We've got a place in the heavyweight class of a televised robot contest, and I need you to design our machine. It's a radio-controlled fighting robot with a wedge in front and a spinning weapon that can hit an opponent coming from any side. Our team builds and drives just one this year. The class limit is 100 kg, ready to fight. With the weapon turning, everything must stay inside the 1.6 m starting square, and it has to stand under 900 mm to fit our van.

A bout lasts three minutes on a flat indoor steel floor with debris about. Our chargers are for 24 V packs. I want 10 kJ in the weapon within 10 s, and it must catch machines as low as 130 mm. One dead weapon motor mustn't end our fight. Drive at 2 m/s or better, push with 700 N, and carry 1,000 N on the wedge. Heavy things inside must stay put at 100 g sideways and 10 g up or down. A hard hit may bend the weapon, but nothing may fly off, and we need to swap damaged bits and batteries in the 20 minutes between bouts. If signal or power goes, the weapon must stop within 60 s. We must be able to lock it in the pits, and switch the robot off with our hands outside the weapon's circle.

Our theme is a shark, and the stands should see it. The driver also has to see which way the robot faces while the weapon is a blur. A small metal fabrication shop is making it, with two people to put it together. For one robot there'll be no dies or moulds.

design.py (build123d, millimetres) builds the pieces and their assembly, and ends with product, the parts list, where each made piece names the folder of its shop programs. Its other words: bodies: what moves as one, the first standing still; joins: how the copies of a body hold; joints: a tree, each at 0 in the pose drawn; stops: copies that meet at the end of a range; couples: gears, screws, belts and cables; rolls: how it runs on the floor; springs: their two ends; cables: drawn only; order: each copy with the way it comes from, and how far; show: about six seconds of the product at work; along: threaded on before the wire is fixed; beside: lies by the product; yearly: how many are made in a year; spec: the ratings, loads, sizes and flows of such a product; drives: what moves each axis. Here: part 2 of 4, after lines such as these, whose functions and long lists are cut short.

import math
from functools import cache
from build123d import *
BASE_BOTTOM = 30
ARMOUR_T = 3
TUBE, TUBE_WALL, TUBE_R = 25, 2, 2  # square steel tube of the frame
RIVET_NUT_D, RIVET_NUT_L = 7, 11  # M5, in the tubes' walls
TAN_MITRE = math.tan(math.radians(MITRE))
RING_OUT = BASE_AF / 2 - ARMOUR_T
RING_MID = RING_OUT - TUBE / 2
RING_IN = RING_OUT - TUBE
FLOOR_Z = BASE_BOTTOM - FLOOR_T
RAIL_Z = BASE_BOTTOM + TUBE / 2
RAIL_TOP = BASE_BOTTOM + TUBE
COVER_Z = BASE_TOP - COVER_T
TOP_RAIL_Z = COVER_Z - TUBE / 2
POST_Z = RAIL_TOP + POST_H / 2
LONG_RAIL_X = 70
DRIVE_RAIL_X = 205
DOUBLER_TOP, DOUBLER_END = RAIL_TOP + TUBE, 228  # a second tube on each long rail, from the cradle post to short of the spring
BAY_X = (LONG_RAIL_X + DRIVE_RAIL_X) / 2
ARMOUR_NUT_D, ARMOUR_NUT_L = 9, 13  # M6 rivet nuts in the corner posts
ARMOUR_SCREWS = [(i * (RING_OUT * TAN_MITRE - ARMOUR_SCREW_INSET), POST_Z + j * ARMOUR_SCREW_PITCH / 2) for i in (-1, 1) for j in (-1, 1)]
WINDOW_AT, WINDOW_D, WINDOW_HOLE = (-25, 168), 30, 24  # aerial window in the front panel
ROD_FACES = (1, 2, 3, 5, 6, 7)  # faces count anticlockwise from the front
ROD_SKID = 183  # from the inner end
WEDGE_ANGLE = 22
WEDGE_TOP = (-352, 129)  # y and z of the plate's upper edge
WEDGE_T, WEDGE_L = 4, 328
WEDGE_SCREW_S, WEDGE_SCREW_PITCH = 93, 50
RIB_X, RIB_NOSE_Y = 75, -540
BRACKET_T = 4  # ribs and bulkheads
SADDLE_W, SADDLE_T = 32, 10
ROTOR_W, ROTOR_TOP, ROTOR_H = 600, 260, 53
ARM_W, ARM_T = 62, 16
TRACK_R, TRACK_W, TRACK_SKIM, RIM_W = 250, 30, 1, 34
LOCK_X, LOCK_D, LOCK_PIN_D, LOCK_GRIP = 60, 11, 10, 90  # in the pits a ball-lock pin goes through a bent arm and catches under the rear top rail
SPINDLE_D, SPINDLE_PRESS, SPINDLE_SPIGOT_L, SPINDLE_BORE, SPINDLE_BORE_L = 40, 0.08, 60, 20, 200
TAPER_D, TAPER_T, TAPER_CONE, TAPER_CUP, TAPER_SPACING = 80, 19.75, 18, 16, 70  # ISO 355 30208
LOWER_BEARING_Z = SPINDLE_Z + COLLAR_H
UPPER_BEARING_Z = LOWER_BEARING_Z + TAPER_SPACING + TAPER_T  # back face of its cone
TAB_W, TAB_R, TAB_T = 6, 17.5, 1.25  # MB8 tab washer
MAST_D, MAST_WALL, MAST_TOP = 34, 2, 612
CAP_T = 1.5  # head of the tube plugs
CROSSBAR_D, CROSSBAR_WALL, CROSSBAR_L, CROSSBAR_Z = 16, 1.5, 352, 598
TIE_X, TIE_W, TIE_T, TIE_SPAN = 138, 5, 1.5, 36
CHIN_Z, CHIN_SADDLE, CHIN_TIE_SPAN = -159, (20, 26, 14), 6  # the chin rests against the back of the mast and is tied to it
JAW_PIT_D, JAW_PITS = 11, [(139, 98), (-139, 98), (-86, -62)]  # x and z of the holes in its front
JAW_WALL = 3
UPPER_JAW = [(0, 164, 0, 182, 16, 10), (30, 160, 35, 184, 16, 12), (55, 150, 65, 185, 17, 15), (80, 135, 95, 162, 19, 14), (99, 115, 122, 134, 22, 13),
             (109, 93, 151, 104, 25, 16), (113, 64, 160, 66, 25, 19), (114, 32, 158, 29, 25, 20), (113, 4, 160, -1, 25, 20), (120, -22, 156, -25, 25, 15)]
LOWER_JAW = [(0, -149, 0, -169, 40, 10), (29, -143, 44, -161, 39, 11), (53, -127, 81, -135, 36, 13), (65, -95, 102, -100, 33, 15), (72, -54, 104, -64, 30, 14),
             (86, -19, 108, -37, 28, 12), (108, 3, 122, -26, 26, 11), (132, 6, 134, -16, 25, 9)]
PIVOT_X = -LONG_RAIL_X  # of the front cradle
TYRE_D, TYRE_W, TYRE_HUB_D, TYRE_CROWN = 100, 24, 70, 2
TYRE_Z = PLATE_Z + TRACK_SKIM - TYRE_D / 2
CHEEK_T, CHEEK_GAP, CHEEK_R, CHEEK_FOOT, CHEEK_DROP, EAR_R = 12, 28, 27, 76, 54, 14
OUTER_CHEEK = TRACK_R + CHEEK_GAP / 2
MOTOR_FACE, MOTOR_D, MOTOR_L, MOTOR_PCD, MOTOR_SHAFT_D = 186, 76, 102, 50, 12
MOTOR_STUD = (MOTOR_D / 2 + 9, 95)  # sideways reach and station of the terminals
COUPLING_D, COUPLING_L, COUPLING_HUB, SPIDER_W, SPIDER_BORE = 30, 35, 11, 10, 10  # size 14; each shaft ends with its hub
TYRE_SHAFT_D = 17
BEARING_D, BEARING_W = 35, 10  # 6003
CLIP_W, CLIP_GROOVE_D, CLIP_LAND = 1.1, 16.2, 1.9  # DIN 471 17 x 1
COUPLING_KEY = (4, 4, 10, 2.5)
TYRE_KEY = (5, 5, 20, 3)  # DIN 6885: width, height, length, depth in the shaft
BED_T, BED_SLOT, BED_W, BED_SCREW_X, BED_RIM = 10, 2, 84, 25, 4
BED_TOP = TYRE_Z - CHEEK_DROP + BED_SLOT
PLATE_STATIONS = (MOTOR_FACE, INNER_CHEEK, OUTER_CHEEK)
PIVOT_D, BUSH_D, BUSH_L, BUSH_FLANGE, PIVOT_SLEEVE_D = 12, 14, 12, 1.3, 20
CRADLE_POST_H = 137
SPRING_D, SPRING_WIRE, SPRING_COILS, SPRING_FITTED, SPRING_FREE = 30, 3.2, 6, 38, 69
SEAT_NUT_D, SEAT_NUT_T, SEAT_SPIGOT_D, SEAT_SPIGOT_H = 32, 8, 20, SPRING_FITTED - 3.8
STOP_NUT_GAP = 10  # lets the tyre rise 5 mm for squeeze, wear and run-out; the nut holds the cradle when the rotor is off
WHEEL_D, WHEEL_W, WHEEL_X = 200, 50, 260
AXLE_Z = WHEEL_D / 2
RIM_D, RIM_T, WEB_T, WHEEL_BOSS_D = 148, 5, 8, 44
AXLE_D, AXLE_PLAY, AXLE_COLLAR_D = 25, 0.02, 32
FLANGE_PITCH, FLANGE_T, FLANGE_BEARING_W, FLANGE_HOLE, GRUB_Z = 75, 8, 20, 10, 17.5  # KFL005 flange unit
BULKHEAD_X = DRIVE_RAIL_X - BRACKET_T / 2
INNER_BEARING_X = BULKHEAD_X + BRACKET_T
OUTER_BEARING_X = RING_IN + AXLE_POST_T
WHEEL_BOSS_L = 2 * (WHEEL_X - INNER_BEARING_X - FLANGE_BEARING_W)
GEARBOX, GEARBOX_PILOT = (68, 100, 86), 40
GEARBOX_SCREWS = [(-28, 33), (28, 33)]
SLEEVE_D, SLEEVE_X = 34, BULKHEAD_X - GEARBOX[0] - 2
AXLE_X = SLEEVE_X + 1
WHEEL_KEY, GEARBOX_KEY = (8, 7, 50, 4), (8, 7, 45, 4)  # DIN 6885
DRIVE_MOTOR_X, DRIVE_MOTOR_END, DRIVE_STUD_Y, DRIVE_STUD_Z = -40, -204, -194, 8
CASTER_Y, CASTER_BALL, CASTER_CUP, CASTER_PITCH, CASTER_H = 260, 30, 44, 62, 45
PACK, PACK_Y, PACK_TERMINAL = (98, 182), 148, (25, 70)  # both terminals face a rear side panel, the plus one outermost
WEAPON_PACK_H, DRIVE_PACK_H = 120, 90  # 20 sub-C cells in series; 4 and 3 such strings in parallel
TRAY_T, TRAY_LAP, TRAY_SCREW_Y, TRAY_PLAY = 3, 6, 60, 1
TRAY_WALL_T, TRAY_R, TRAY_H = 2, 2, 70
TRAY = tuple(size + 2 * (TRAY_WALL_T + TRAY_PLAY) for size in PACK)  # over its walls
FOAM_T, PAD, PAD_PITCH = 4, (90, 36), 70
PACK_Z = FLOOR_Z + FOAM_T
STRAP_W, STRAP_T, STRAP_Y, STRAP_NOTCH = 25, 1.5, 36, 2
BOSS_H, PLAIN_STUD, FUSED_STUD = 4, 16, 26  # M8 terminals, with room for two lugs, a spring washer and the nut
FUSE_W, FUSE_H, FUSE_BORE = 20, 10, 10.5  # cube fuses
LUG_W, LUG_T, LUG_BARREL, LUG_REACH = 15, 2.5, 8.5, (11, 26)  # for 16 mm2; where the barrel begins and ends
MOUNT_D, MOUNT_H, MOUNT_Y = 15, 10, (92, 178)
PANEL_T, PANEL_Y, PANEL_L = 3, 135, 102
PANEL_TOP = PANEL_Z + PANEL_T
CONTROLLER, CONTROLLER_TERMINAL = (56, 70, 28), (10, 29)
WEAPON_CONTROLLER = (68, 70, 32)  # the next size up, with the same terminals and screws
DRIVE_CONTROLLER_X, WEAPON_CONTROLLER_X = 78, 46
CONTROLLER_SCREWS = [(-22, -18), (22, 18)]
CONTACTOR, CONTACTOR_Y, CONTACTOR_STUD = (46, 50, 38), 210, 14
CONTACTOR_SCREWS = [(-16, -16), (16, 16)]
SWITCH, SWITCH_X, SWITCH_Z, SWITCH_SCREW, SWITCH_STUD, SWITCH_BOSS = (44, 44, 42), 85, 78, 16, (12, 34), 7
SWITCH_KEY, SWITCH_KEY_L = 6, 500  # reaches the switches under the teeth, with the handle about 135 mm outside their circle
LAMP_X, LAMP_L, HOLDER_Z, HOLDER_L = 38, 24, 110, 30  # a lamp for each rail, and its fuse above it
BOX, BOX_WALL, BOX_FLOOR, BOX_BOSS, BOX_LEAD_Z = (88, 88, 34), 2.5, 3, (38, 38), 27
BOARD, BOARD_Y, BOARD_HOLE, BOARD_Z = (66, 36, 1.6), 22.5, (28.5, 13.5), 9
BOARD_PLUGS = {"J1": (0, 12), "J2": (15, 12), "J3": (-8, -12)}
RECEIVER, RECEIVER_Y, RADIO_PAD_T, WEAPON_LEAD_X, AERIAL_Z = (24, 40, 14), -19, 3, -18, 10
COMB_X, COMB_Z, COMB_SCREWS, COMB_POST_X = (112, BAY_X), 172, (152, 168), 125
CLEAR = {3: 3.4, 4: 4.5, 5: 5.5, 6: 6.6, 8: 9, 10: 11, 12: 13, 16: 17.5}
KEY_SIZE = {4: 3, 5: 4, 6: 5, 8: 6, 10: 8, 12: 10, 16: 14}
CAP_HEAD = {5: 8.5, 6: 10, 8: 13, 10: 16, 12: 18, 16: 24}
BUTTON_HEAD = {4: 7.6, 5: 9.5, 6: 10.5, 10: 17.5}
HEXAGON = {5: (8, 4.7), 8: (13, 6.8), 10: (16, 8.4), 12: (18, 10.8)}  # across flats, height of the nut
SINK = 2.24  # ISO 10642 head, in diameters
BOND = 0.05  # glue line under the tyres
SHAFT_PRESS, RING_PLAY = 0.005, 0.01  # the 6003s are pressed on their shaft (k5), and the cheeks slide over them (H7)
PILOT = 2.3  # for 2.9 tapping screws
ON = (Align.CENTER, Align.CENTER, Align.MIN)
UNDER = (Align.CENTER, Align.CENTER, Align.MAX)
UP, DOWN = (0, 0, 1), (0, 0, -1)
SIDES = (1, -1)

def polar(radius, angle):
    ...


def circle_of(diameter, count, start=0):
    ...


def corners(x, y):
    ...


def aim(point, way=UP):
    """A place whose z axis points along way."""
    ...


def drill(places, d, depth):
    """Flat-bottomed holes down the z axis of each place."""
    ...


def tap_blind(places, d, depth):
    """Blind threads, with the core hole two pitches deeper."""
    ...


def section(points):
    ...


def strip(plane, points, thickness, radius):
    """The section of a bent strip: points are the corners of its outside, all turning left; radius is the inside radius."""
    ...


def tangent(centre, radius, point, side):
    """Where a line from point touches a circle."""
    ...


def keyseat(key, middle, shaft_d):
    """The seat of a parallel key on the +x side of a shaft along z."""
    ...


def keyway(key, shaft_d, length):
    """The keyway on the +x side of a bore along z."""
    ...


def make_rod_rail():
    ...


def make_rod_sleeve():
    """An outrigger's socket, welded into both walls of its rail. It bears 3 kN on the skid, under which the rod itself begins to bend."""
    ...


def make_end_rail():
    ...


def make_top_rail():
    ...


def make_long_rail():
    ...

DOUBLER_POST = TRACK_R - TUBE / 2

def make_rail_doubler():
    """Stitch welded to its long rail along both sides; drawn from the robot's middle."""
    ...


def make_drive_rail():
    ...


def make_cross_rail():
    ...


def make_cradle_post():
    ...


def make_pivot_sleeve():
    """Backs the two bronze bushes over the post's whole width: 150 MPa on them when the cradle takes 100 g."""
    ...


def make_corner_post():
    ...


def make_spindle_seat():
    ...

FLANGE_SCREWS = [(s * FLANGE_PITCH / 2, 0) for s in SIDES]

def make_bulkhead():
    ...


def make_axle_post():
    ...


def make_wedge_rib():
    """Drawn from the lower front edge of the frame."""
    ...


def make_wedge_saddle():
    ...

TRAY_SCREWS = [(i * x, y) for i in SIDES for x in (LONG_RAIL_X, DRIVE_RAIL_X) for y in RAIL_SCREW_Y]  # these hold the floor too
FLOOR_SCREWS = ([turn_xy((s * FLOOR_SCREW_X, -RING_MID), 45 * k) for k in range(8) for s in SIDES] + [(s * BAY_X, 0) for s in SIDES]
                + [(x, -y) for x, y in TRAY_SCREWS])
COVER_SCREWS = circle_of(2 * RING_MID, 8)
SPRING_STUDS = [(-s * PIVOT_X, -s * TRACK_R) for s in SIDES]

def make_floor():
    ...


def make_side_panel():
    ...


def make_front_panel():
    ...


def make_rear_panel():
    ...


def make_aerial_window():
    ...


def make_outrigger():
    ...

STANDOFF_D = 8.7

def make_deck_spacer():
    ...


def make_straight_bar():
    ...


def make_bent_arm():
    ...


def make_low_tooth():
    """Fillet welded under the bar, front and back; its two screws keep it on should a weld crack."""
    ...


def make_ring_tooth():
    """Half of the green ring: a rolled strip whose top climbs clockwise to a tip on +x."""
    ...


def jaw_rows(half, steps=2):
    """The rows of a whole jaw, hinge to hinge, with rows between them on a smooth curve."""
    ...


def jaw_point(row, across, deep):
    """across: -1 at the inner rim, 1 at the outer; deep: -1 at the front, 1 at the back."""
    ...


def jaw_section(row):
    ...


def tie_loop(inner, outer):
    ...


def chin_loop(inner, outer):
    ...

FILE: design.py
def jaw_hollow(half, count):
    """The room inside the first count rows to each side of the middle."""
    rows = jaw_rows(half, 1)[len(half) - count:len(half) + count - 1]
    shares = [1 - 2 * JAW_WALL / math.dist(row[:2], row[2:4]) for row in rows]
    ends = [[jaw_point(row, s * share, 0) for s in (-1, 1)] for row, share in zip(rows, shares)]
    return Solid.make_loft([jaw_section((a.X, a.Z, b.X, b.Z, row[4], row[5] - JAW_WALL)) for row, (a, b) in zip(rows, ends)])


def jaw_bone(half, teeth, tooth_l):
    """One jaw, with teeth on each side of its middle one. They lean forward and inward."""
    rows = jaw_rows(half)
    toothed = rows[len(rows) // 2 - teeth:len(rows) // 2 + teeth + 1]
    inward = lambda row: (jaw_point(row, -1, 0) - jaw_point(row, 1, 0)).normalized()
    with BuildPart() as part:
        add(Solid.make_loft([jaw_section(row) for row in rows[::2]]))
        with Locations(*[aim(jaw_point(row, -0.25, -0.4), inward(row) * 0.7 + Vector(0, -1, 0)) for row in toothed]):
            Cone(4.5, 0.8, tooth_l, align=ON)
    return part.part


def make_jaw():
    with BuildPart() as part:
        add(jaw_bone(UPPER_JAW, 9, 16))
        add(jaw_bone(LOWER_JAW, 6, 14))
        with Locations((0, MAST_D / 4, CHIN_Z)):
            Box(*CHIN_SADDLE, align=(Align.CENTER, Align.MIN, Align.CENTER))
        drill([(0, 0, CHIN_Z + CHIN_SADDLE[2])], MAST_D, 2 * CHIN_SADDLE[2])
        extrude(chin_loop(MAST_D / 2, MAST_D / 2 + 3), amount=TIE_W / 2 + 0.5, both=True, mode=Mode.SUBTRACT)
        add([jaw_hollow(UPPER_JAW, 8), jaw_hollow(LOWER_JAW, 6)], mode=Mode.SUBTRACT)  # its powder leaves by the holes in the front
        drill([aim((x, 0, z), (0, -1, 0)) for x, z in JAW_PITS], JAW_PIT_D, UPPER_JAW[-1][4])
        with BuildSketch(Plane.YZ):
            Circle(CROSSBAR_D / 2)
        extrude(amount=CROSSBAR_L / 2, both=True, mode=Mode.SUBTRACT)
        for side in SIDES:
            extrude(Pos(side * TIE_X) * tie_loop(CROSSBAR_D / 2, CROSSBAR_D / 2 + 4), amount=TIE_W / 2 + 1, both=True, mode=Mode.SUBTRACT)
    return part.part


# ================================================================ weapon cradle
# Its plates are drawn about the tyre's axis; the cheeks have z inward and the pivot on +x.
CRADLE_TAP = 15
BED_SCREWS = [(s * BED_SCREW_X, -(station + CHEEK_T / 2)) for station in PLATE_STATIONS for s in SIDES]
MOTOR_SCREWS = circle_of(MOTOR_PCD, 4, 45)
CHEEK_BORE, CHEEK_SEAT, MOTOR_BORE = 31, BEARING_D + RING_PLAY, 34


def foot_holes():
    tap_blind([aim((s * BED_SCREW_X, -CHEEK_DROP, CHEEK_T / 2), (0, -1, 0)) for s in SIDES], 6, CRADLE_TAP)


def cheek(seat_face, way):
    """A bearing plate whose seat opens on seat_face."""
    ear, left, right = (LONG_RAIL_X, 0), (-CHEEK_FOOT / 2, -CHEEK_DROP), (CHEEK_FOOT / 2, -CHEEK_DROP)
    heel = (right[0], 8 - CHEEK_DROP)
    back = math.degrees(math.acos((CHEEK_R - EAR_R) / LONG_RAIL_X))
    ear_top = Vector(ear) + Vector(polar(EAR_R, back))
    ear_low, boss_left = tangent(ear, EAR_R, heel, 1), tangent((0, 0), CHEEK_R, left, -1)
    with BuildPart() as part:
        with BuildSketch():
            with BuildLine():
                Polyline(boss_left, left, right, heel, ear_low)
                ThreePointArc(ear_low, (LONG_RAIL_X + EAR_R, 0), ear_top)
                Line(ear_top, polar(CHEEK_R, back))
                ThreePointArc(polar(CHEEK_R, back), polar(CHEEK_R, 120), boss_left)
            make_face()
            Circle(CHEEK_BORE / 2, mode=Mode.SUBTRACT)
            with Locations(ear):
                Circle(PIVOT_D / 2, mode=Mode.SUBTRACT)
        extrude(amount=CHEEK_T)
        drill([aim((0, 0, seat_face), way)], CHEEK_SEAT, BEARING_W)
        with Locations(aim((0, 0, seat_face), way)):
            Cone(CHEEK_SEAT / 2, CHEEK_SEAT / 2 + 0.5, 0.5, align=UNDER, mode=Mode.SUBTRACT)
        foot_holes()
    return part.part


def make_inner_cheek():
    return cheek(0, DOWN)


def make_outer_cheek():
    return cheek(CHEEK_T, UP)


def make_motor_plate():
    with BuildPart() as part:
        with BuildSketch():
            Circle(MOTOR_D / 2)
            Rectangle(CHEEK_FOOT, CHEEK_DROP, align=(Align.CENTER, Align.MAX))
            Circle(MOTOR_BORE / 2, mode=Mode.SUBTRACT)
            with Locations(*MOTOR_SCREWS):
                Circle(CLEAR[6] / 2, mode=Mode.SUBTRACT)
        extrude(amount=CHEEK_T)
        foot_holes()
    return part.part


BED_SLOT_W = CHEEK_T + 0.1
STUD_SLOT = (18, CLEAR[8])


def make_cradle_bed():
    """Drawn from the rotor's axis, as it lies at the front."""
    near, far = MOTOR_FACE - BED_RIM, OUTER_CHEEK + CHEEK_T + BED_RIM
    with BuildPart() as part:
        with BuildSketch():
            with Locations((0, -(near + far) / 2)):
                RectangleRounded(BED_W, far - near, 1.5)
            with Locations(SPRING_STUDS[0]):
                Rectangle(BED_W / 2, CHEEK_GAP - 1, align=(Align.MAX, Align.CENTER))
                Circle(SPRING_D / 2 + 2.5)
        extrude(amount=BED_T)
        with Locations(*[(0, -(station + CHEEK_T / 2), BED_T) for station in PLATE_STATIONS]):
            Box(BED_W, BED_SLOT_W, BED_SLOT, align=UNDER, mode=Mode.SUBTRACT)
        with BuildSketch():
            with Locations(SPRING_STUDS[0]):
                SlotOverall(*STUD_SLOT)
            with Locations(*BED_SCREWS):
                Circle(CLEAR[6] / 2)
        extrude(amount=BED_T, mode=Mode.SUBTRACT)
    return part.part


CLIP_Z = CHEEK_GAP / 2 + BEARING_W  # from the tyre's middle
TYRE_SHAFT_END = CLIP_Z + CLIP_W + CLIP_LAND
TYRE_SHAFT_SECTION = [(0, TYRE_SHAFT_END), ((TYRE_SHAFT_D + SHAFT_PRESS) / 2, TYRE_SHAFT_END, 0.5), ((TYRE_SHAFT_D + SHAFT_PRESS) / 2, -TYRE_SHAFT_END, 0.5),
                      (MOTOR_SHAFT_D / 2, -TYRE_SHAFT_END), (MOTOR_SHAFT_D / 2, -TYRE_SHAFT_END - COUPLING_HUB, 0.5), (0, -TYRE_SHAFT_END - COUPLING_HUB)]
COUPLING_KEYSEAT = (*COUPLING_KEY[:2], 2 * COUPLING_KEY[2] + 1, COUPLING_KEY[3])  # runs out of the shaft's end


def groove(d, start, width):
    revolve(section([(d / 2, start), (d, start), (d, start + width), (d / 2, start + width)]), mode=Mode.SUBTRACT)


def make_tyre_shaft():
    with BuildPart() as part:
        revolve(section(TYRE_SHAFT_SECTION))
        groove(CLIP_GROOVE_D, CLIP_Z, CLIP_W)
        groove(CLIP_GROOVE_D, -CLIP_Z - CLIP_W, CLIP_W)
        keyseat(TYRE_KEY, 0, TYRE_SHAFT_D)
        keyseat(COUPLING_KEYSEAT, -TYRE_SHAFT_END - COUPLING_HUB, MOTOR_SHAFT_D)
    return part.part


TYRE_HUB_SECTION = [(TYRE_SHAFT_D / 2 + 0.03, CHEEK_GAP / 2, 0.5), (10.5, CHEEK_GAP / 2), (10.5, TYRE_W / 2), (TYRE_HUB_D / 2, TYRE_W / 2, 1), (TYRE_HUB_D / 2, -TYRE_W / 2, 1),
                    (10.5, -TYRE_W / 2), (10.5, -CHEEK_GAP / 2), (TYRE_SHAFT_D / 2 + 0.03, -CHEEK_GAP / 2)]
TYRE_HUB_HOLES, TYRE_HUB_HOLE_D = [(x, y, TYRE_W / 2) for x, y in circle_of(46, 6, 30)], 14


def make_tyre_hub():
    with BuildPart() as part:
        revolve(section(TYRE_HUB_SECTION))
        drill(TYRE_HUB_HOLES, TYRE_HUB_HOLE_D, TYRE_W)
        keyway(TYRE_KEY, TYRE_SHAFT_D, CHEEK_GAP)
    return part.part


PIN_GRIP, PIN_GROOVE_D, PIN_GROOVE_W = CHEEK_GAP + 2 * CHEEK_T + 0.2, 9, 1.15  # DIN 6799 9
PIN_SECTION = [(0, PIN_GRIP + 5), (PIVOT_D / 2 - 0.02, PIN_GRIP + 5, 1), (PIVOT_D / 2 - 0.02, 0), (9, 0), (9, -3, 0.5), (0, -3)]


def make_pivot_pin():
    with BuildPart() as part:
        revolve(section(PIN_SECTION))
        groove(PIN_GROOVE_D, PIN_GRIP, PIN_GROOVE_W)
    return part.part


BUSH_SECTION = [(PIVOT_D / 2 + 0.02, BUSH_L), (BUSH_D / 2 + 0.02, BUSH_L, 0.4), (BUSH_D / 2 + 0.02, 0), (PIVOT_SLEEVE_D / 2, 0), (PIVOT_SLEEVE_D / 2, -BUSH_FLANGE),
                (PIVOT_D / 2 + 0.02, -BUSH_FLANGE)]


def make_pivot_bush():
    with BuildPart() as part:
        revolve(section(BUSH_SECTION))
    return part.part


SEAT_NUT_SECTION = [(4, SEAT_NUT_T + SEAT_SPIGOT_H), (SEAT_SPIGOT_D / 2, SEAT_NUT_T + SEAT_SPIGOT_H, 0.5), (SEAT_SPIGOT_D / 2, SEAT_NUT_T), (SEAT_NUT_D / 2, SEAT_NUT_T, 0.5),
                    (SEAT_NUT_D / 2, 0, 0.5), (4, 0)]
SEAT_NUT_THREAD = 14


def make_spring_seat():
    """A knurled M8 nut that sets the tyre's pressure. Its spigot guides the spring and is the cradle's lower stop."""
    with BuildPart() as part:
        revolve(section(SEAT_NUT_SECTION))
        drill([(0, 0, SEAT_NUT_T + SEAT_SPIGOT_H)], CLEAR[8], SEAT_NUT_T + SEAT_SPIGOT_H - SEAT_NUT_THREAD)
    return part.part


def make_cradle_spring():
    return make_ring(SPRING_D - 2 * SPRING_WIRE, SPRING_D, SPRING_FITTED)


# ================================================================ wheels
# The axle is drawn along z, with z the distance from the robot's middle.
AXLE_COLLAR_X = WHEEL_X + WHEEL_BOSS_L / 2
AXLE_END, AXLE_SHOULDER = OUTER_BEARING_X + FLANGE_BEARING_W, OUTER_BEARING_X - 2  # the inner bearing alone locates the axle
AXLE_R = (AXLE_D - AXLE_PLAY) / 2
AXLE_SECTION = [(0, AXLE_END), (AXLE_R, AXLE_END, 0.5), (AXLE_R, AXLE_SHOULDER), (AXLE_COLLAR_D / 2, AXLE_SHOULDER, 0.5),
                (AXLE_COLLAR_D / 2, AXLE_COLLAR_X, 0.5), (AXLE_R, AXLE_COLLAR_X), (AXLE_R, AXLE_X, 1), (0, AXLE_X)]
AXLE_TAP, AXLE_BORE, AXLE_BORE_L = 20, 12, 135
GEARBOX_KEY_X = AXLE_X + GEARBOX_KEY[2] / 2
GEARBOX_KEYSEAT = (*GEARBOX_KEY[:2], 2 * GEARBOX_KEY[2], GEARBOX_KEY[3])  # runs out of the axle's end


def make_axle():
    with BuildPart() as part:
        revolve(section(AXLE_SECTION))
        keyseat(WHEEL_KEY, WHEEL_X, AXLE_D)
        keyseat(GEARBOX_KEYSEAT, AXLE_X, AXLE_D)
        tap_blind([aim((0, 0, AXLE_X), DOWN)], 8, AXLE_TAP)
        drill([(0, 0, AXLE_END)], AXLE_BORE, AXLE_BORE_L)
    return part.part


WHEEL_SECTION = [(AXLE_D / 2 + 0.02, WHEEL_BOSS_L / 2, 1), (AXLE_COLLAR_D / 2 + 3, WHEEL_BOSS_L / 2), (WHEEL_BOSS_D / 2, WHEEL_W / 2), (RIM_D / 2, WHEEL_W / 2, 1), (RIM_D / 2, -WHEEL_W / 2, 1),
                 (WHEEL_BOSS_D / 2, -WHEEL_W / 2), (AXLE_COLLAR_D / 2 + 3, -WHEEL_BOSS_L / 2), (AXLE_D / 2 + 0.02, -WHEEL_BOSS_L / 2)]
WHEEL_HOLES, WHEEL_HOLE_D = circle_of(91, 6, 30), 30


def make_wheel_centre():
    with BuildPart() as part:
        revolve(section(WHEEL_SECTION))
        for side in SIDES:
            with BuildSketch(Plane.XY.offset(side * WEB_T / 2)):
                Circle(RIM_D / 2 - RIM_T)
                Circle(WHEEL_BOSS_D / 2, mode=Mode.SUBTRACT)
            extrude(amount=side * WHEEL_W, mode=Mode.SUBTRACT)
        drill([(x, y, WEB_T / 2) for x, y in WHEEL_HOLES], WHEEL_HOLE_D, WEB_T)
        keyway(WHEEL_KEY, AXLE_D, WHEEL_BOSS_L)
    return part.part


AXLE_WASHER_T = 4


def make_axle_washer():
    return make_ring(CLEAR[8], SLEEVE_D, AXLE_WASHER_T)


# ================================================================ trays, panels, radio box
# Between bouts a pack is changed from below, with the rotor on: a rear side panel comes off for its two terminal nuts, and its tray drops out on four screws.
def make_battery_tray():
    """The tray's bottom, which is a hatch under the floor."""
    screws = corners(DRIVE_RAIL_X - BAY_X, TRAY_SCREW_Y)
    with BuildPart() as part:
        with BuildSketch():
            RectangleRounded(TRAY[0] + 2 * TRAY_LAP, TRAY[1] + 2 * TRAY_LAP, TRAY_LAP)
            with GridLocations(0, 2 * TRAY_SCREW_Y, 1, 2):
                SlotCenterToCenter(DRIVE_RAIL_X - LONG_RAIL_X, TUBE)
            with Locations(*screws):
                Circle(CLEAR[5] / 2, mode=Mode.SUBTRACT)
        extrude(amount=TRAY_T)
    return part.part


def make_tray_wall():
    """One side and one end. Two are TIG welded into a closed box, from inside, which holds a pack at 100 g; the straps pass through the notches."""
    x, y = TRAY[0] / 2, TRAY[1] / 2
    with BuildPart() as part:
        extrude(strip(Plane.XY, [(TRAY_WALL_T - x, -y), (x, -y), (x, y)], TRAY_WALL_T, TRAY_R), amount=TRAY_H, dir=UP)
        with Locations(*[(x, s * STRAP_Y) for s in SIDES]):
            Box(2 * TRAY_WALL_T, STRAP_W + 2, STRAP_NOTCH, align=ON, mode=Mode.SUBTRACT)
    return part.part


def make_battery_pad():
    with BuildPart() as part:
        with BuildSketch():
            RectangleRounded(*PAD, 5)
        extrude(amount=FOAM_T)
    return part.part


def electrical_panel(width, holes):
    with BuildPart() as part:
        with BuildSketch():
            RectangleRounded(width, PANEL_L, 5)
            for places, d in ((corners(LONG_RAIL_X, (MOUNT_Y[1] - MOUNT_Y[0]) / 2), CLEAR[5]), *holes):
                with Locations(*places):
                    Circle(d / 2, mode=Mode.SUBTRACT)
        extrude(amount=PANEL_T)
    return part.part


DRIVE_HOLES, WEAPON_HOLES = ([(s * middle + x, y) for s in SIDES for x, y in CONTROLLER_SCREWS] for middle in (DRIVE_CONTROLLER_X, WEAPON_CONTROLLER_X))


def make_drive_panel():
    return electrical_panel(2 * DRIVE_CONTROLLER_X + CONTROLLER[0] + 4, ((DRIVE_HOLES, CLEAR[4]), (corners(*BOX_BOSS), CLEAR[3])))


def make_weapon_panel():
    return electrical_panel(2 * LONG_RAIL_X + 20, ((WEAPON_HOLES, CLEAR[4]),))


BOARD_SCREWS = [(x, y + BOARD_Y) for x, y in corners(*BOARD_HOLE)]
SERVO_LEAD_Z = BOX_FLOOR + RADIO_PAD_T + RECEIVER[2] / 2  # where the drive controllers' leads leave the side walls


def make_radio_box():
    with BuildPart() as part:
        with BuildSketch():
            RectangleRounded(*BOX[:2], 6)
        extrude(amount=BOX[2])
        with BuildSketch(Plane.XY.offset(BOX_FLOOR)):
            RectangleRounded(BOX[0] - 2 * BOX_WALL, BOX[1] - 2 * BOX_WALL, 3.5)
        extrude(amount=BOX[2], mode=Mode.SUBTRACT)
        with Locations(*corners(*BOX_BOSS)):
            Cylinder(4.5, BOX[2], align=ON)
        with Locations(*BOARD_SCREWS):
            Cylinder(3.5, BOARD_Z, align=ON)
        drill([(x, y, BOX[2]) for x, y in corners(*BOX_BOSS)], PILOT, 10)
        drill([aim((x, y, 0), DOWN) for x, y in corners(*BOX_BOSS)], PILOT, 10)
        drill([(x, y, BOARD_Z) for x, y in BOARD_SCREWS], PILOT, BOARD_Z)
        leads = [aim((x, BOX[1] / 2, BOX_LEAD_Z), (0, 1, 0)) for x in (BOARD_PLUGS["J1"][0], BOARD_PLUGS["J2"][0], WEAPON_LEAD_X)]
        leads += [aim((s * BOX[0] / 2, RECEIVER_Y, SERVO_LEAD_Z), (s, 0, 0)) for s in SIDES]
        drill(leads + [aim((0, -BOX[1] / 2, AERIAL_Z), (0, -1, 0))], 7, BOX_WALL)
    return part.part


def make_radio_lid():
    with BuildPart() as part:
        with BuildSketch():
            RectangleRounded(*BOX[:2], 6)
            with Locations(*corners(*BOX_BOSS)):
                Circle(CLEAR[3] / 2, mode=Mode.SUBTRACT)
        extrude(amount=BOX_WALL)
    return part.part


def make_radio_pad():
    with BuildPart() as part:
        with BuildSketch():
            with Locations((0, RECEIVER_Y)):
                RectangleRounded(RECEIVER[0] + 8, RECEIVER[1] + 4, 4)
        extrude(amount=RADIO_PAD_T)
    return part.part


def make_failsafe_board():
    """Reads the arming channel and holds the contactor in for as long as good pulses arrive. Its regulator also feeds the receiver."""
    with BuildPart() as part:
        with BuildSketch():
            Rectangle(*BOARD[:2])
            with Locations(*corners(*BOARD_HOLE)):
                Circle(1.6, mode=Mode.SUBTRACT)
        extrude(amount=BOARD[2])
    return part.part


GEARBOX_TOP = AXLE_Z + GEARBOX[2] / 2
COMB_FOOT = 5


def make_cable_comb():
    """Stands on a gearbox, keeps the long leads off the wheel and the hub, and carries the cover. x counts from the robot's middle."""
    eye = COMB_Z - GEARBOX_TOP
    with BuildPart() as part:
        with BuildSketch(Plane.XZ):
            with Locations((sum(COMB_X) / 2, eye)):
                SlotCenterToCenter(COMB_X[1] - COMB_X[0], 19)
            Polygon((COMB_X[1] - 2, 0), (COMB_SCREWS[1] + 7, 0), (COMB_SCREWS[1] + 7, COMB_FOOT), (COMB_X[1] + 8, COMB_FOOT), (COMB_X[1] + 8, eye), (COMB_X[0], eye), align=None)
            with Locations((COMB_POST_X, eye)):
                Rectangle(13, COVER_Z - COMB_Z, align=(Align.CENTER, Align.MIN))
            with Locations(*[(x, eye) for x in COMB_X]):
                Circle(5.5, mode=Mode.SUBTRACT)
        extrude(amount=6, both=True)
        drill([(x, 0, COMB_FOOT) for x in COMB_SCREWS], CLEAR[4], COMB_FOOT)
        drill([(COMB_POST_X, 0, COVER_Z - GEARBOX_TOP)], 6, 16)  # M5 heat-set insert
    return part.part


# ================================================================ bought parts
def make_ring(bore, outside, height):
    with BuildPart() as part:
        with BuildSketch():
            Circle(outside / 2)
            Circle(bore / 2, mode=Mode.SUBTRACT)
        extrude(amount=height)
    return part.part


def hexagon(across_flats, start, height, mode=Mode.ADD):
    with BuildSketch(Plane.XY.offset(start)) as sketch:
        RegularPolygon(across_flats / 2, 6, major_radius=False)
    extrude(sketch.sketch, amount=height, mode=mode)


@cache
def make_cap_screw(d, length):
    with BuildPart() as part:
        revolve(section([(0, d), (CAP_HEAD[d] / 2, d, d / 10), (CAP_HEAD[d] / 2, 0), (d / 2, 0), (d / 2, -length, 0.6), (0, -length)]))
        hexagon(KEY_SIZE[d], 0.45 * d, d, Mode.SUBTRACT)
    return part.part


@cache
def make_button_screw(d, length):
    r, h = BUTTON_HEAD[d] / 2, 0.55 * d
    with BuildPart() as part:
        with BuildSketch(Plane.XZ):
            with BuildLine():
                Polyline((0.4 * r, h), (0, h), (0, -length), (d / 2 - 0.5, -length), (d / 2, 0.5 - length), (d / 2, 0), (r, 0), (r, 0.15 * h))
                ThreePointArc((r, 0.15 * h), (0.75 * r, 0.65 * h), (0.4 * r, h))
            make_face()
        revolve()
        hexagon(0.6 * d, 0.4 * h, d, Mode.SUBTRACT)
    return part.part


@cache
def make_countersunk_screw(d, length):
    with BuildPart() as part:
        revolve(section([(0, 0), (SINK * d / 2, 0), (d / 2, (1 - SINK) * d / 2), (d / 2, -length, d / 10), (0, -length)]))
        hexagon(0.65 * d, -0.4 * d, d, Mode.SUBTRACT)
    return part.part


@cache
def make_hexagon_bolt(d, length):
    with BuildPart() as part:
        Cylinder(d / 2, length, align=UNDER)
        hexagon(HEXAGON[d][0], 0, {8: 5.3, 10: 6.4}[d])
    return part.part


@cache
def make_set_screw(d, length):
    with BuildPart() as part:
        revolve(section([(0, 0), (d / 2, 0), (d / 2, -length, 0.6), (0, -length)]))
        hexagon(d / 2, -d / 2, d, Mode.SUBTRACT)
    return part.part


@cache
def make_tapping_screw(length):
    with BuildPart() as part:
        revolve(section([(0, 2.4), (2.75, 2.4, 1), (2.75, 0), (1.45, 0), (1.45, 2.3 - length), (0.3, -length), (0, -length)]))
    return part.part


@cache
def make_nut(d, height=None, insert=0):
    across, height = HEXAGON[d][0], height or HEXAGON[d][1]
    with BuildPart() as part:
        hexagon(across, 0, height)
        if insert:
            with Locations((0, 0, height)):
                Cone(0.47 * across, 0.4 * across, insert, align=ON)
        Hole(d / 2)
    return part.part


def make_dome_nut():
    with BuildPart() as part:
        hexagon(HEXAGON[10][0], 0, 8)
        with BuildSketch(Plane.XZ):
            with BuildLine():
                Polyline((0, 20), (0, 8), (7.6, 8), (7.6, 12.4))
                RadiusArc((7.6, 12.4), (0, 20), -7.6)
            make_face()
        revolve()
        Cylinder(5, 12, align=ON, mode=Mode.SUBTRACT)
    return part.part


def make_key(key, square_end=False):
    """Lies as in its seat: along z, from x = 0 outward."""
    with BuildPart() as part:
        with BuildSketch(Plane.YZ):
            SlotOverall(key[2], key[0], rotation=90)
            if square_end:
                Rectangle(key[0], key[2] / 2, align=(Align.CENTER, Align.MIN))
        extrude(amount=key[1])
    return part.part


def make_clip(bore, outside, thickness, mouth):
    with BuildPart() as part:
        add(make_ring(bore, outside, thickness))
        Box(outside, mouth, thickness, align=(Align.MIN, Align.CENTER, Align.MIN), mode=Mode.SUBTRACT)
    return part.part


def make_taper_cone():
    """Inner ring with its rollers, back face at z = 0."""
    with BuildPart() as part:
        revolve(section([(SPINDLE_D / 2, 0), (28, 0), (28, 2), (36.5, TAPER_T - TAPER_CUP), (32.5, TAPER_CONE), (SPINDLE_D / 2, TAPER_CONE)]))
    return part.part


def make_taper_cup():
    with BuildPart() as part:
        revolve(section([(36.55, TAPER_T - TAPER_CUP), (TAPER_D / 2, TAPER_T - TAPER_CUP), (TAPER_D / 2, TAPER_T, 1), (32.06, TAPER_T)]))
    return part.part

def make_lip_seal(shaft, outside, width):
    with BuildPart() as part:
        revolve(section([(shaft / 2, 0), (outside / 2, 0), (outside / 2, width), (outside / 2 - 2, width), (outside / 2 - 2, 2), (shaft / 2 + 2, 2),
                         (shaft / 2 + 2, width - 2), (shaft / 2, width - 2)]))
    return part.part


def make_locknut():
    with BuildPart() as part:
        revolve(section([(SPINDLE_D / 2, 0), (25, 0), (29, 2), (29, 9), (SPINDLE_D / 2, 9)]))
        with PolarLocations(29, 4):
            Box(5, 6, 9, align=ON, mode=Mode.SUBTRACT)
    return part.part


def make_tab_washer():
    """One outer tab is bent up into a slot of the locknut; it is drawn flat"""
    with BuildPart() as part:
        with BuildSketch():
            Circle(25)
            with PolarLocations(27, 13):
                Rectangle(8, TAB_W)
            Circle(SPINDLE_D / 2 + 0.1, mode=Mode.SUBTRACT)
            with Locations((TAB_R, 0)):
                Rectangle(5, TAB_W, align=(Align.MIN, Align.CENTER))
        extrude(amount=TAB_T)
    return part.part


def make_blind_standoff():
    with BuildPart() as part:
        Cylinder(STANDOFF_D / 2 + 0.045, ARM_T, align=ON)  # its clinching head is drawn as an oversize
        Cylinder(3, 13, align=ON, mode=Mode.SUBTRACT)
    return part.part


def make_insert():
    with BuildPart() as part:
        Cylinder(3, 10, align=UNDER)
        Hole(2.5)
    return part.part


def make_tube_cap(d, wall, depth):
    """Its ribs are drawn as one skirt, a little over the tube's bore"""
    grip = d / 2 - wall + 0.04
    with BuildPart() as part:
        revolve(section([(0, CAP_T), (d / 2, CAP_T, 0.8), (d / 2, 0), (grip, 0), (grip, -depth, 0.4), (grip - 1.5, -depth), (grip - 1.5, 0), (0, 0)]))
    return part.part


def make_tyre(outside, bore, width, crown):
    with BuildPart() as part:
        with BuildSketch(Plane.XZ):
            with BuildLine():
                Polyline((outside / 2 - crown, width / 2), (bore / 2 + BOND, width / 2), (bore / 2 + BOND, -width / 2), (outside / 2 - crown, -width / 2))
                ThreePointArc((outside / 2 - crown, -width / 2), (outside / 2, 0), (outside / 2 - crown, width / 2))
            make_face()
        revolve()
    return part.part


def make_weapon_motor():
    with BuildPart() as part:
        revolve(section([(0, 0), (MOTOR_D / 2, 0, 1), (MOTOR_D / 2, -MOTOR_L, 3), (0, -MOTOR_L)]))
        Cylinder(MOTOR_BORE / 2 - 0.05, 0.8, align=ON)  # pilot
        with Locations((0, 0, MOTOR_STUD[1] - MOTOR_FACE)):
            Cylinder(4, 2 * MOTOR_STUD[0], rotation=(0, 90, 0))
        drill([(0, 0, 1)], MOTOR_SHAFT_D + 0.06, 41)
        drill(MOTOR_SCREWS, 6, 10)
    return part.part


COUPLING_AT = TRACK_R - TYRE_SHAFT_END - COUPLING_L
COUPLING_HUBS = (COUPLING_HUB / 2, COUPLING_L - COUPLING_HUB / 2)  # where the keys lie, each under a set screw
COUPLING_KEY_X = MOTOR_SHAFT_D / 2 - COUPLING_KEY[3]


def make_weapon_motor_shaft():
    """Ordered with its end no longer than the coupling's hub takes."""
    end = COUPLING_AT + COUPLING_HUB - MOTOR_FACE
    with BuildPart() as part:
        revolve(section([(0, end), (MOTOR_SHAFT_D / 2, end, 0.5), (MOTOR_SHAFT_D / 2, -39.9), (0, -39.9)]))
        keyseat(COUPLING_KEYSEAT, end, MOTOR_SHAFT_D)
    return part.part


def make_coupling():
    with BuildPart() as part:
        add(make_ring(MOTOR_SHAFT_D, COUPLING_D, COUPLING_L))
        keyway(COUPLING_KEY, MOTOR_SHAFT_D, COUPLING_L)
        with Locations((0, 0, (COUPLING_L - SPIDER_W) / 2)):
            add(make_ring(SPIDER_BORE, COUPLING_D, SPIDER_W))  # two hubs and their elastomer spider are drawn as one
        groove(COUPLING_D - 3, COUPLING_L / 2 - 2, 4)
        drill([aim((COUPLING_D / 2, 0, z), (1, 0, 0)) for z in COUPLING_HUBS], 4, COUPLING_D / 2)
    return part.part


def make_gearmotor():
    """Drawn from the middle of its mounting face: the gearbox lies toward -x, the motor toward -y."""
    with BuildPart() as part:
        with BuildSketch(Plane.YZ):
            RectangleRounded(*GEARBOX[1:], 10)
        extrude(amount=-GEARBOX[0])
        for d, end in ((52, -GEARBOX[1] / 2 - 6), (68, -GEARBOX[1] / 2 - 50), (MOTOR_D, DRIVE_MOTOR_END)):  # neck, planetary stage, motor
            front = part.part.bounding_box().min.Y
            drum = Plane(origin=(DRIVE_MOTOR_X, front, 0), z_dir=(0, -1, 0))
            with Locations(drum):
                Cylinder(d / 2, front - end, align=ON)
        with Locations(*[aim((DRIVE_MOTOR_X, DRIVE_STUD_Y, s * DRIVE_STUD_Z), (-1, 0, 0)) for s in SIDES]):
            Cylinder(3.5, MOTOR_D / 2 + 7, align=ON)
        with Locations(Plane.YZ):
            Cylinder(GEARBOX_PILOT / 2 - 0.02, BRACKET_T - 1, align=ON)
        drill([aim((BRACKET_T, 0, 0), (1, 0, 0))], SLEEVE_D + 0.06, GEARBOX[0] + BRACKET_T)
        drill([aim((0, y, z), (1, 0, 0)) for y, z in GEARMOTOR_HOLES], 8, 16)
        drill([aim((x - BULKHEAD_X, 0, s * GEARBOX[2] / 2), (0, 0, s)) for x in COMB_SCREWS for s in SIDES], 4, 9)
    return part.part


GEARMOTOR_HOLES = FLANGE_SCREWS + corners(*GEARBOX_SCREWS[1])


def make_gearmotor_output():
    with BuildPart() as part:
        add(make_ring(AXLE_D, SLEEVE_D, INNER_BEARING_X - SLEEVE_X))
        keyway(GEARBOX_KEY, AXLE_D, INNER_BEARING_X - SLEEVE_X)
    return part.part


def make_flange_housing():
    with BuildPart() as part:
        with BuildSketch():
            SlotCenterToCenter(FLANGE_PITCH, 20)
            Polygon((FLANGE_PITCH / 2 + 4, 9), (12, 24), (-12, 24), (-FLANGE_PITCH / 2 - 4, 9), (-FLANGE_PITCH / 2 - 4, -9), (-12, -24), (12, -24), (FLANGE_PITCH / 2 + 4, -9), align=None)
        extrude(amount=FLANGE_T)
        Cylinder(30, FLANGE_BEARING_W - 5, align=ON)
        Hole(SLEEVE_D / 2 + 0.53)
        with Locations(*FLANGE_SCREWS):
            Hole(FLANGE_HOLE / 2)
    return part.part


def make_flange_insert():
    with BuildPart() as part:
        add(make_ring(AXLE_D, SLEEVE_D + 1, FLANGE_BEARING_W))
        drill([aim((0, (SLEEVE_D + 1) / 2, GRUB_Z), (0, 1, 0))], 4, SLEEVE_D / 2)
    return part.part


def make_caster_cup():
    """Drawn from the ball's centre."""
    flange = FLOOR_Z - CASTER_BALL / 2
    with BuildPart() as part:
        revolve(section([(0, flange + CASTER_H), (CASTER_CUP / 2, flange + CASTER_H, 3), (CASTER_CUP / 2, -7, 4), (0, -7)]))
        with BuildSketch(Plane.XY.offset(flange)):
            SlotOverall(CASTER_PITCH + 16, CASTER_CUP + 6)
            with GridLocations(CASTER_PITCH, 0, 2, 1):
                Circle(CLEAR[5] / 2, mode=Mode.SUBTRACT)
        extrude(amount=-3)
        Sphere(CASTER_BALL / 2 + 0.05, mode=Mode.SUBTRACT)
    return part.part


def make_caster_ball():
    with BuildPart() as part:
        Sphere(CASTER_BALL / 2)
    return part.part


def terminal(point, stud):
    """An M8 stud on a boss."""
    with Locations(point):
        Cylinder(8, BOSS_H, align=ON)
        Cylinder(4, BOSS_H + stud, align=ON)


def pack_studs(side):
    """The plus and the minus terminal of the pack on that side of the robot: x, y and length."""
    return [(s * side * PACK_TERMINAL[0], PACK_TERMINAL[1], stud) for s, stud in zip(SIDES, (FUSED_STUD, PLAIN_STUD))]


def make_pack(height, side):
    with BuildPart() as part:
        Box(*PACK, height, align=ON)
        fillet(part.edges().filter_by(Axis.Y), 5)
        for x, y, stud in pack_studs(side):
            terminal((x, y, height), stud)
    return part.part


def make_strap(pack_h):
    """Goes round the pack and the tray's walls, inside the hatch."""
    height = FOAM_T + pack_h - STRAP_NOTCH
    with BuildPart() as part:
        with BuildSketch(Plane.XZ):
            with Locations((0, height / 2)):
                RectangleRounded(TRAY[0] + 2 * STRAP_T, height + 2 * STRAP_T, STRAP_T)
                Rectangle(TRAY[0], height, mode=Mode.SUBTRACT)
        extrude(amount=STRAP_W / 2, both=True)
        with Locations((0, 0, height + STRAP_T)):
            Box(32, STRAP_W + 4, 5, align=ON)  # buckle
    return part.part


def make_fuse():
    """Current enters its lower face from the terminal's boss and leaves its upper face by the lug."""
    with BuildPart() as part:
        Box(FUSE_W, FUSE_W, FUSE_H, align=ON)
        fillet(part.edges().filter_by(Axis.Z), 2)
        Hole(FUSE_BORE / 2)
    return part.part


INSULATOR_T, INSULATOR_H = 3, 10


def make_insulating_nut():
    """Its flange and sleeve keep the lug and the fuse's upper face off the live stud, so that the only way out is through the element."""
    with BuildPart() as part:
        Cylinder(FUSE_W / 2 - 1, INSULATOR_T, align=ON)
        hexagon(HEXAGON[8][0], INSULATOR_T, INSULATOR_H - INSULATOR_T)
        Hole(4)
        with Locations((0, 0, -LUG_T - FUSE_H / 2)):
            add(make_ring(8.3, FUSE_BORE - 0.2, LUG_T + FUSE_H / 2))
    return part.part


def make_lug():
    """Drawn from its stud, with the barrel on +x."""
    with BuildPart() as part:
        with BuildSketch():
            Circle(LUG_W / 2)
            Polygon((0, -LUG_W / 2), (LUG_W / 2, -LUG_W / 2), (LUG_REACH[0] + 2, -2), (LUG_REACH[0] + 2, 2), (LUG_W / 2, LUG_W / 2), (0, LUG_W / 2), align=None)
            Circle(FUSE_BORE / 2, mode=Mode.SUBTRACT)
        extrude(amount=LUG_T)
        with BuildSketch(Plane.YZ.offset(LUG_REACH[0])):
            with Locations((0, LUG_BARREL / 2 + 0.2)):
                Circle(LUG_BARREL / 2)
        extrude(amount=LUG_REACH[1] - LUG_REACH[0])
    return part.part


def make_rubber_mount():
    with BuildPart() as part:
        Cylinder(MOUNT_D / 2, MOUNT_H, align=ON)
        Cylinder(2.5, 8, align=UNDER)
        drill([(0, 0, MOUNT_H)], 5, 6)
    return part.part


def make_controller(size):
    with BuildPart() as part:
        Box(*size, align=ON)
        fillet(part.edges().filter_by(Axis.Z), 3)
        with Locations((0, 0, size[2])):
            Box(40, 40, 12, align=ON)  # fan
            with Locations(*corners(*CONTROLLER_TERMINAL)):
                Cylinder(4.5, 8, align=ON)
        with Locations((0, 0, size[2] + 4)):
            add(make_ring(18, 37, 8), mode=Mode.SUBTRACT)
        drill([aim((x, y, 0), DOWN) for x, y in CONTROLLER_SCREWS], 4, 9)
    return part.part


CONTACTOR_STUDS = [(0, s * CONTACTOR_STUD, PLAIN_STUD) for s in SIDES]  # in and out
COIL_SOCKET, COIL_Z = (14, 12, 8), 22


def make_contactor():
    with BuildPart() as part:
        Box(*CONTACTOR, align=ON)
        fillet(part.edges().filter_by(Axis.Z), 4)
        for x, y, stud in CONTACTOR_STUDS:
            terminal((x, y, CONTACTOR[2]), stud)
        with Locations((0, -CONTACTOR[1] / 2, COIL_Z)):
            Box(*COIL_SOCKET)
        drill([aim((x, y, 0), DOWN) for x, y in CONTACTOR_SCREWS], 4, 9)
    return part.part


def make_switch():
    """Drawn from the panel's inner face, with z outward and y up."""
    with BuildPart() as part:
        Box(*SWITCH, align=UNDER)
        fillet(part.edges().filter_by(Axis.Z), 4)
        with Locations(*[aim((s * SWITCH_STUD[0], SWITCH[1] / 2, -SWITCH_STUD[1]), (0, 1, 0)) for s in SIDES]):
            Cylinder(7, SWITCH_BOSS, align=ON)
            Cylinder(4, SWITCH_BOSS + PLAIN_STUD, align=ON)
        drill([(0, 0, 0)], 12.1, 20)
        drill([(0, 0, -16)], 16.2, 4)  # holds the spindle's collar
        drill([(0, s * SWITCH_SCREW, 0) for s in SIDES], 5, 10)
    return part.part


def make_switch_spindle():
    """Ends inside the armour's thickness, so that a glancing blow passes over it."""
    with BuildPart() as part:
        revolve(section([(0, 2), (6, 2, 0.5), (6, -16.1), (8, -16.1), (8, -19.9), (0, -19.9)]))
        hexagon(SWITCH_KEY, -6, 8, Mode.SUBTRACT)
    return part.part


def make_fuse_holder():
    with BuildPart() as part:
        revolve(section([(0, 3), (7.5, 3, 1), (7.5, 0), (6, 0), (6, -HOLDER_L), (0, -HOLDER_L)]))
        with Locations((0, 0, 3)):
            Box(10, 1.2, 3, mode=Mode.SUBTRACT)
    return part.part


def make_lamp():
    with BuildPart() as part:
        revolve(section([(0, 5), (8, 5, 3), (8, 0), (6, 0), (6, -LAMP_L), (0, -LAMP_L)]))
    return part.part


def make_receiver():
    with BuildPart() as part:
        Box(*RECEIVER, align=ON)
        fillet(part.edges().filter_by(Axis.Y), 2)
    return part.part


def make_jaw_tie():
    with BuildPart() as part:
        extrude(tie_loop(CROSSBAR_D / 2, CROSSBAR_D / 2 + TIE_T), amount=TIE_W / 2, both=True)
        with Locations((0, -2, -CROSSBAR_D / 2 - 0.5)):
            Box(TIE_W + 4, 9, 8, align=UNDER)  # head
    return part.part


def make_chin_tie():
    with BuildPart() as part:
        extrude(chin_loop(MAST_D / 2, MAST_D / 2 + TIE_T), amount=TIE_W / 2, both=True)
        with Locations((0, -MAST_D / 2 - 0.5, CHIN_Z)):
            Box(8, 5, TIE_W + 2, align=(Align.CENTER, Align.MAX, Align.CENTER))  # head
    return part.part


LOCK_HEAD_D, LOCK_PIN_L = 22, LOCK_GRIP + 10


def make_lock_pin():
    with BuildPart() as part:
        revolve(section([(0, 28), (4, 28, 1), (4, 22), (LOCK_HEAD_D / 2 - 2, 22), (LOCK_HEAD_D / 2 - 2, 18), (7, 14), (7, 4), (LOCK_HEAD_D / 2, 2), (LOCK_HEAD_D / 2, 0),
                         (LOCK_PIN_D / 2, 0), (LOCK_PIN_D / 2, -LOCK_PIN_L, 1), (0, -LOCK_PIN_L)]))
        with Locations(*[(s * (LOCK_PIN_D / 2 - 1), 0, -LOCK_GRIP - 2) for s in SIDES]):
            Sphere(2)
    return part.part


def make_switch_key():
    with BuildPart() as part:
        hexagon(SWITCH_KEY, -SWITCH_KEY_L / 2, SWITCH_KEY_L)
        with Locations((0, 0, SWITCH_KEY_L / 2)):
            Box(100, SWITCH_KEY, 12)  # handle
    return part.part


# ================================================================ places
def face(k):
    """Turns what is drawn at the front of the octagon to its face k."""
    return Rot(0, 0, 45 * k)


def at(points, z, way=UP):
    return [aim((x, y, z), way) for x, y in points]


def wall(k, distance=RING_OUT):
    """On face k: x along it, y up from the floor, z outward."""
    return face(k) * Plane.XZ.offset(distance).location


HALVES = (Rot(0, 0, 0), Rot(0, 0, 180))  # front and rear cradle; right and left wheel
FLIP = Rot(180, 0, 0)
ALONG_Y = Rot(0, 0, 90)
INWARD = Rot(0, 180, 0)


def cradles(station, x=0, y=0):
    """On both cradles: z outward along the tyre's shaft, x toward the spring, y up."""
    return [half * Pos(x, -station, TYRE_Z + y) * Plane.XZ.location for half in HALVES]


def axles(distance, y=0, z=0):
    """On both axles: z outward, x toward the rear on the right side, y up."""
    return [half * Pos(distance, y, AXLE_Z + z) * Plane.YZ.location for half in HALVES]


def springs_at(z):
    return at(SPRING_STUDS, z)


def wedge_at(x=0, y=0, z=0):
    return Pos(0, *WEDGE_TOP) * Rot(WEDGE_ANGLE, 0, 0) * Pos(x, y, z)


def rods_at(z):
    return [face(k) * Pos(0, -RING_IN - ROD_SKID, RAIL_Z + z) for k in ROD_FACES]


def arms(angles):
    return [Pos(0, 0, ROTOR_TOP) * Rot(0, 0, angle) for angle in angles]


def in_box(points, z, way=UP):
    return at([(x, y - PANEL_Y) for x, y in points], PANEL_TOP + z, way)


def straps(side):
    return at([(side * BAY_X, PACK_Y + s * STRAP_Y) for s in SIDES], FLOOR_Z + STRAP_NOTCH)


def leaving(point, angle):
    """On a terminal, with x the way that its lead leaves."""
    return Pos(point) * Rot(0, 0, angle)


# Terminals, at the tops of their bosses: those of the weapon rail on the right come first, then those of the drive rail on the left.
PLUS, MINUS = zip(*[[(s * BAY_X + x, PACK_Y + y, PACK_Z + height + BOSS_H) for x, y, _ in pack_studs(s)] for s, height in zip(SIDES, (WEAPON_PACK_H, DRIVE_PACK_H))])
SWITCH_IN, SWITCH_OUT = ([(s * (SWITCH_X + way * SWITCH_STUD[0]), RING_OUT - SWITCH_STUD[1], SWITCH_Z + SWITCH[1] / 2 + SWITCH_BOSS) for s in SIDES] for way in SIDES)
CONTACTOR_IN, CONTACTOR_OUT = ((x, CONTACTOR_Y + y, BASE_BOTTOM + CONTACTOR[2] + BOSS_H) for x, y, _ in CONTACTOR_STUDS)
FUSE_LUGS = [Pos(0, 0, FUSE_H) * leaving(p, 90) for p in PLUS]
MINUS_NUTS, IN_NUTS, OUT_NUTS = [leaving(p, -90) for p in MINUS], [leaving(p, a) for p, a in zip(SWITCH_IN, (0, 180))], [leaving(p, -135) for p in SWITCH_OUT]
CONTACTOR_NUTS = [leaving(CONTACTOR_IN, 60), leaving(CONTACTOR_OUT, 0)]
MOUNTS = [(i * LONG_RAIL_X, j * y) for j in (-1, 1) for i in SIDES for y in MOUNT_Y]
SWITCHES = [wall(4) * Pos(-s * SWITCH_X, SWITCH_Z) for s in SIDES]
LAMPS = [wall(4) * Pos(-s * LAMP_X, 0) for s in SIDES]
CONTROLLERS = [(s * x, y) for x, y in ((DRIVE_CONTROLLER_X, -PANEL_Y), (WEAPON_CONTROLLER_X, PANEL_Y)) for s in SIDES]
LOCK_PIN_TILT = math.atan((LOCK_HEAD_D - LOCK_PIN_D) / 2 / (LOCK_PIN_L - 1))
LOCKNUT_Z = UPPER_BEARING_Z + TAB_T
STOP_NUT_Z = BED_TOP + STOP_NUT_GAP

if __name__ == "__main__":
    rod_rail, end_rail, top_rail, long_rail = make_rod_rail(), make_end_rail(), make_top_rail(), make_long_rail()
    drive_rail, cross_rail, cradle_post, corner_post = make_drive_rail(), make_cross_rail(), make_cradle_post(), make_corner_post()
    rail_doubler, rod_sleeve, pivot_sleeve = make_rail_doubler(), make_rod_sleeve(), make_pivot_sleeve()
    bulkhead, axle_post, wedge_rib, side_panel, outrigger = make_bulkhead(), make_axle_post(), make_wedge_rib(), make_side_panel(), make_outrigger()
    straight_bar, bent_arm, low_tooth, ring_tooth, deck_spacer = make_straight_bar(), make_bent_arm(), make_low_tooth(), make_ring_tooth(), make_deck_spacer()
    inner_cheek, outer_cheek, motor_plate, cradle_bed = make_inner_cheek(), make_outer_cheek(), make_motor_plate(), make_cradle_bed()
    tyre_shaft, tyre_hub, pivot_pin, pivot_bush = make_tyre_shaft(), make_tyre_hub(), make_pivot_pin(), make_pivot_bush()
    spring_seat, cradle_spring, axle, wheel_centre, axle_washer = make_spring_seat(), make_cradle_spring(), make_axle(), make_wheel_centre(), make_axle_washer()
    battery_tray, tray_wall, battery_pad, cable_comb = make_battery_tray(), make_tray_wall(), make_battery_pad(), make_cable_comb()
    taper_cone, taper_cup, standoff, dome_nut, skid_washer = make_taper_cone(), make_taper_cup(), make_blind_standoff(), make_dome_nut(), make_ring(10.5, 20, 2)
    weapon_motor, weapon_shaft, coupling, friction_tyre = make_weapon_motor(), make_weapon_motor_shaft(), make_coupling(), make_tyre(TYRE_D, TYRE_HUB_D, TYRE_W, TYRE_CROWN)
    inner_ring, outer_ring = make_ring(TYRE_SHAFT_D, 22.8, BEARING_W), make_ring(23.2, BEARING_D, BEARING_W)
    circlip, e_clip = make_clip(CLIP_GROOVE_D, 21, 1, 3), make_clip(PIN_GROOVE_D, 18.5, 1.1, 7.6)
    tyre_key, coupling_key = make_key(TYRE_KEY), make_key(COUPLING_KEY, square_end=True)
    gearmotor, gearmotor_output, wheel_tyre = make_gearmotor(), make_gearmotor_output(), make_tyre(WHEEL_D, RIM_D, WHEEL_W, 3)
    flange_housing, flange_insert = make_flange_housing(), make_flange_insert()
    wheel_key, gearbox_key, caster_cup, caster_ball = make_key(WHEEL_KEY), make_key(GEARBOX_KEY), make_caster_cup(), make_caster_ball()
    weapon_strap, drive_strap, rubber_mount = make_strap(WEAPON_PACK_H), make_strap(DRIVE_PACK_H), make_rubber_mount()
    controller, weapon_controller = make_controller(CONTROLLER), make_controller(WEAPON_CONTROLLER)
    fuse, fuse_lug, insulating_nut = make_fuse(), make_lug(), make_insulating_nut()
    switch, switch_spindle, jaw_tie = make_switch(), make_switch_spindle(), make_jaw_tie()
    rivet_nut, armour_nut, comb_insert = make_ring(5, RIVET_NUT_D, RIVET_NUT_L), make_ring(6, ARMOUR_NUT_D, ARMOUR_NUT_L), make_insert()
    crossbar_cap, fuse_holder, lamp = make_tube_cap(CROSSBAR_D, CROSSBAR_WALL, 10), make_fuse_holder(), make_lamp()
    lower_bearing, upper_bearing = Pos(0, 0, LOWER_BEARING_Z), Pos(0, 0, UPPER_BEARING_Z) * FLIP
    tyre_bearings = cradles(TRACK_R - CLIP_Z) + cradles(TRACK_R + CHEEK_GAP / 2)
    flange_bearings = axles(INNER_BEARING_X) + axles(OUTER_BEARING_X)

    assembly = Compound(children=[
        *[face(k) * Pos(0, -RING_MID, RAIL_Z) * end_rail for k in (0, 4)],  # End rail
        *[face(k) * Pos(0, -RING_MID, RAIL_Z) * rod_rail for k in ROD_FACES],  # Rod rail
        *[wall(k, RING_IN) * Pos(0, RAIL_Z) * rod_sleeve for k in ROD_FACES],  # Rod sleeve
        *[face(k) * Pos(0, -RING_MID, TOP_RAIL_Z) * top_rail for k in range(8)],  # Top rail
        *[half * Pos(LONG_RAIL_X, 0, RAIL_Z) * ALONG_Y * long_rail for half in HALVES],  # Long rail
        *[half * Pos(LONG_RAIL_X, 0, RAIL_Z + TUBE) * ALONG_Y * rail_doubler for half in HALVES],  # Rail doubler
        *[half * Pos(DRIVE_RAIL_X, 0, RAIL_Z) * Rot(0, 0, -90) * drive_rail for half in HALVES],  # Drive rail
        *[half * Pos(BAY_X, 0, RAIL_Z) * cross_rail for half in HALVES],  # Cross rail
        *[half * Pos(PIVOT_X, -TRACK_R, RAIL_TOP + CRADLE_POST_H / 2) * Rot(0, -90, 0) * cradle_post for half in HALVES],  # Cradle post
        *[p * pivot_sleeve for p in cradles(DOUBLER_POST, PIVOT_X)],  # Pivot sleeve
        *[face(k) * Pos(RING_OUT * TAN_MITRE, -RING_OUT, POST_Z) * Rot(-90, 0, 0) * corner_post for k in range(8)],  # Corner post
        Pos(0, 0, DOUBLER_TOP) * make_spindle_seat(),  # Spindle seat-1
        *[p * bulkhead for p in axles(BULKHEAD_X)],  # Bulkhead
        *[p * axle_post for p in axles(RING_IN)],  # Axle post
        *[Pos(s * RIB_X - BRACKET_T / 2, -RING_OUT, BASE_BOTTOM) * Plane.YZ.location * wedge_rib for s in SIDES],  # Wedge rib
        wedge_at(0, -WEDGE_SCREW_S, -WEDGE_T - SADDLE_T) * make_wedge_saddle(),  # Wedge saddle-1
        *[p * rivet_nut for p in at(FLOOR_SCREWS + TRAY_SCREWS, BASE_BOTTOM) + at(COVER_SCREWS, COVER_Z, DOWN) + at(MOUNTS, DOUBLER_TOP, DOWN)],  # Rivet nut
        Pos(0, 0, FLOOR_Z) * make_floor(),  # Floor-1
        *[p * make_button_screw(5, 16) for p in at(FLOOR_SCREWS, FLOOR_Z, DOWN)],  # Floor screw
        wall(0) * make_front_panel(),  # Front panel-1
        wall(0) * Pos(*WINDOW_AT, ARMOUR_T) * make_aerial_window(),  # Aerial window-1
        wall(4) * make_rear_panel(),  # Rear panel-1
        *[wall(k) * side_panel for k in ROD_FACES],  # Side panel
        *[wall(k) * Pos(x, z) * FLIP * armour_nut for k in range(8) for x, z in ARMOUR_SCREWS],  # Armour nut
        *[wall(k) * Pos(x, z, ARMOUR_T) * make_button_screw(6, 16) for k in range(8) for x, z in ARMOUR_SCREWS],  # Armour screw
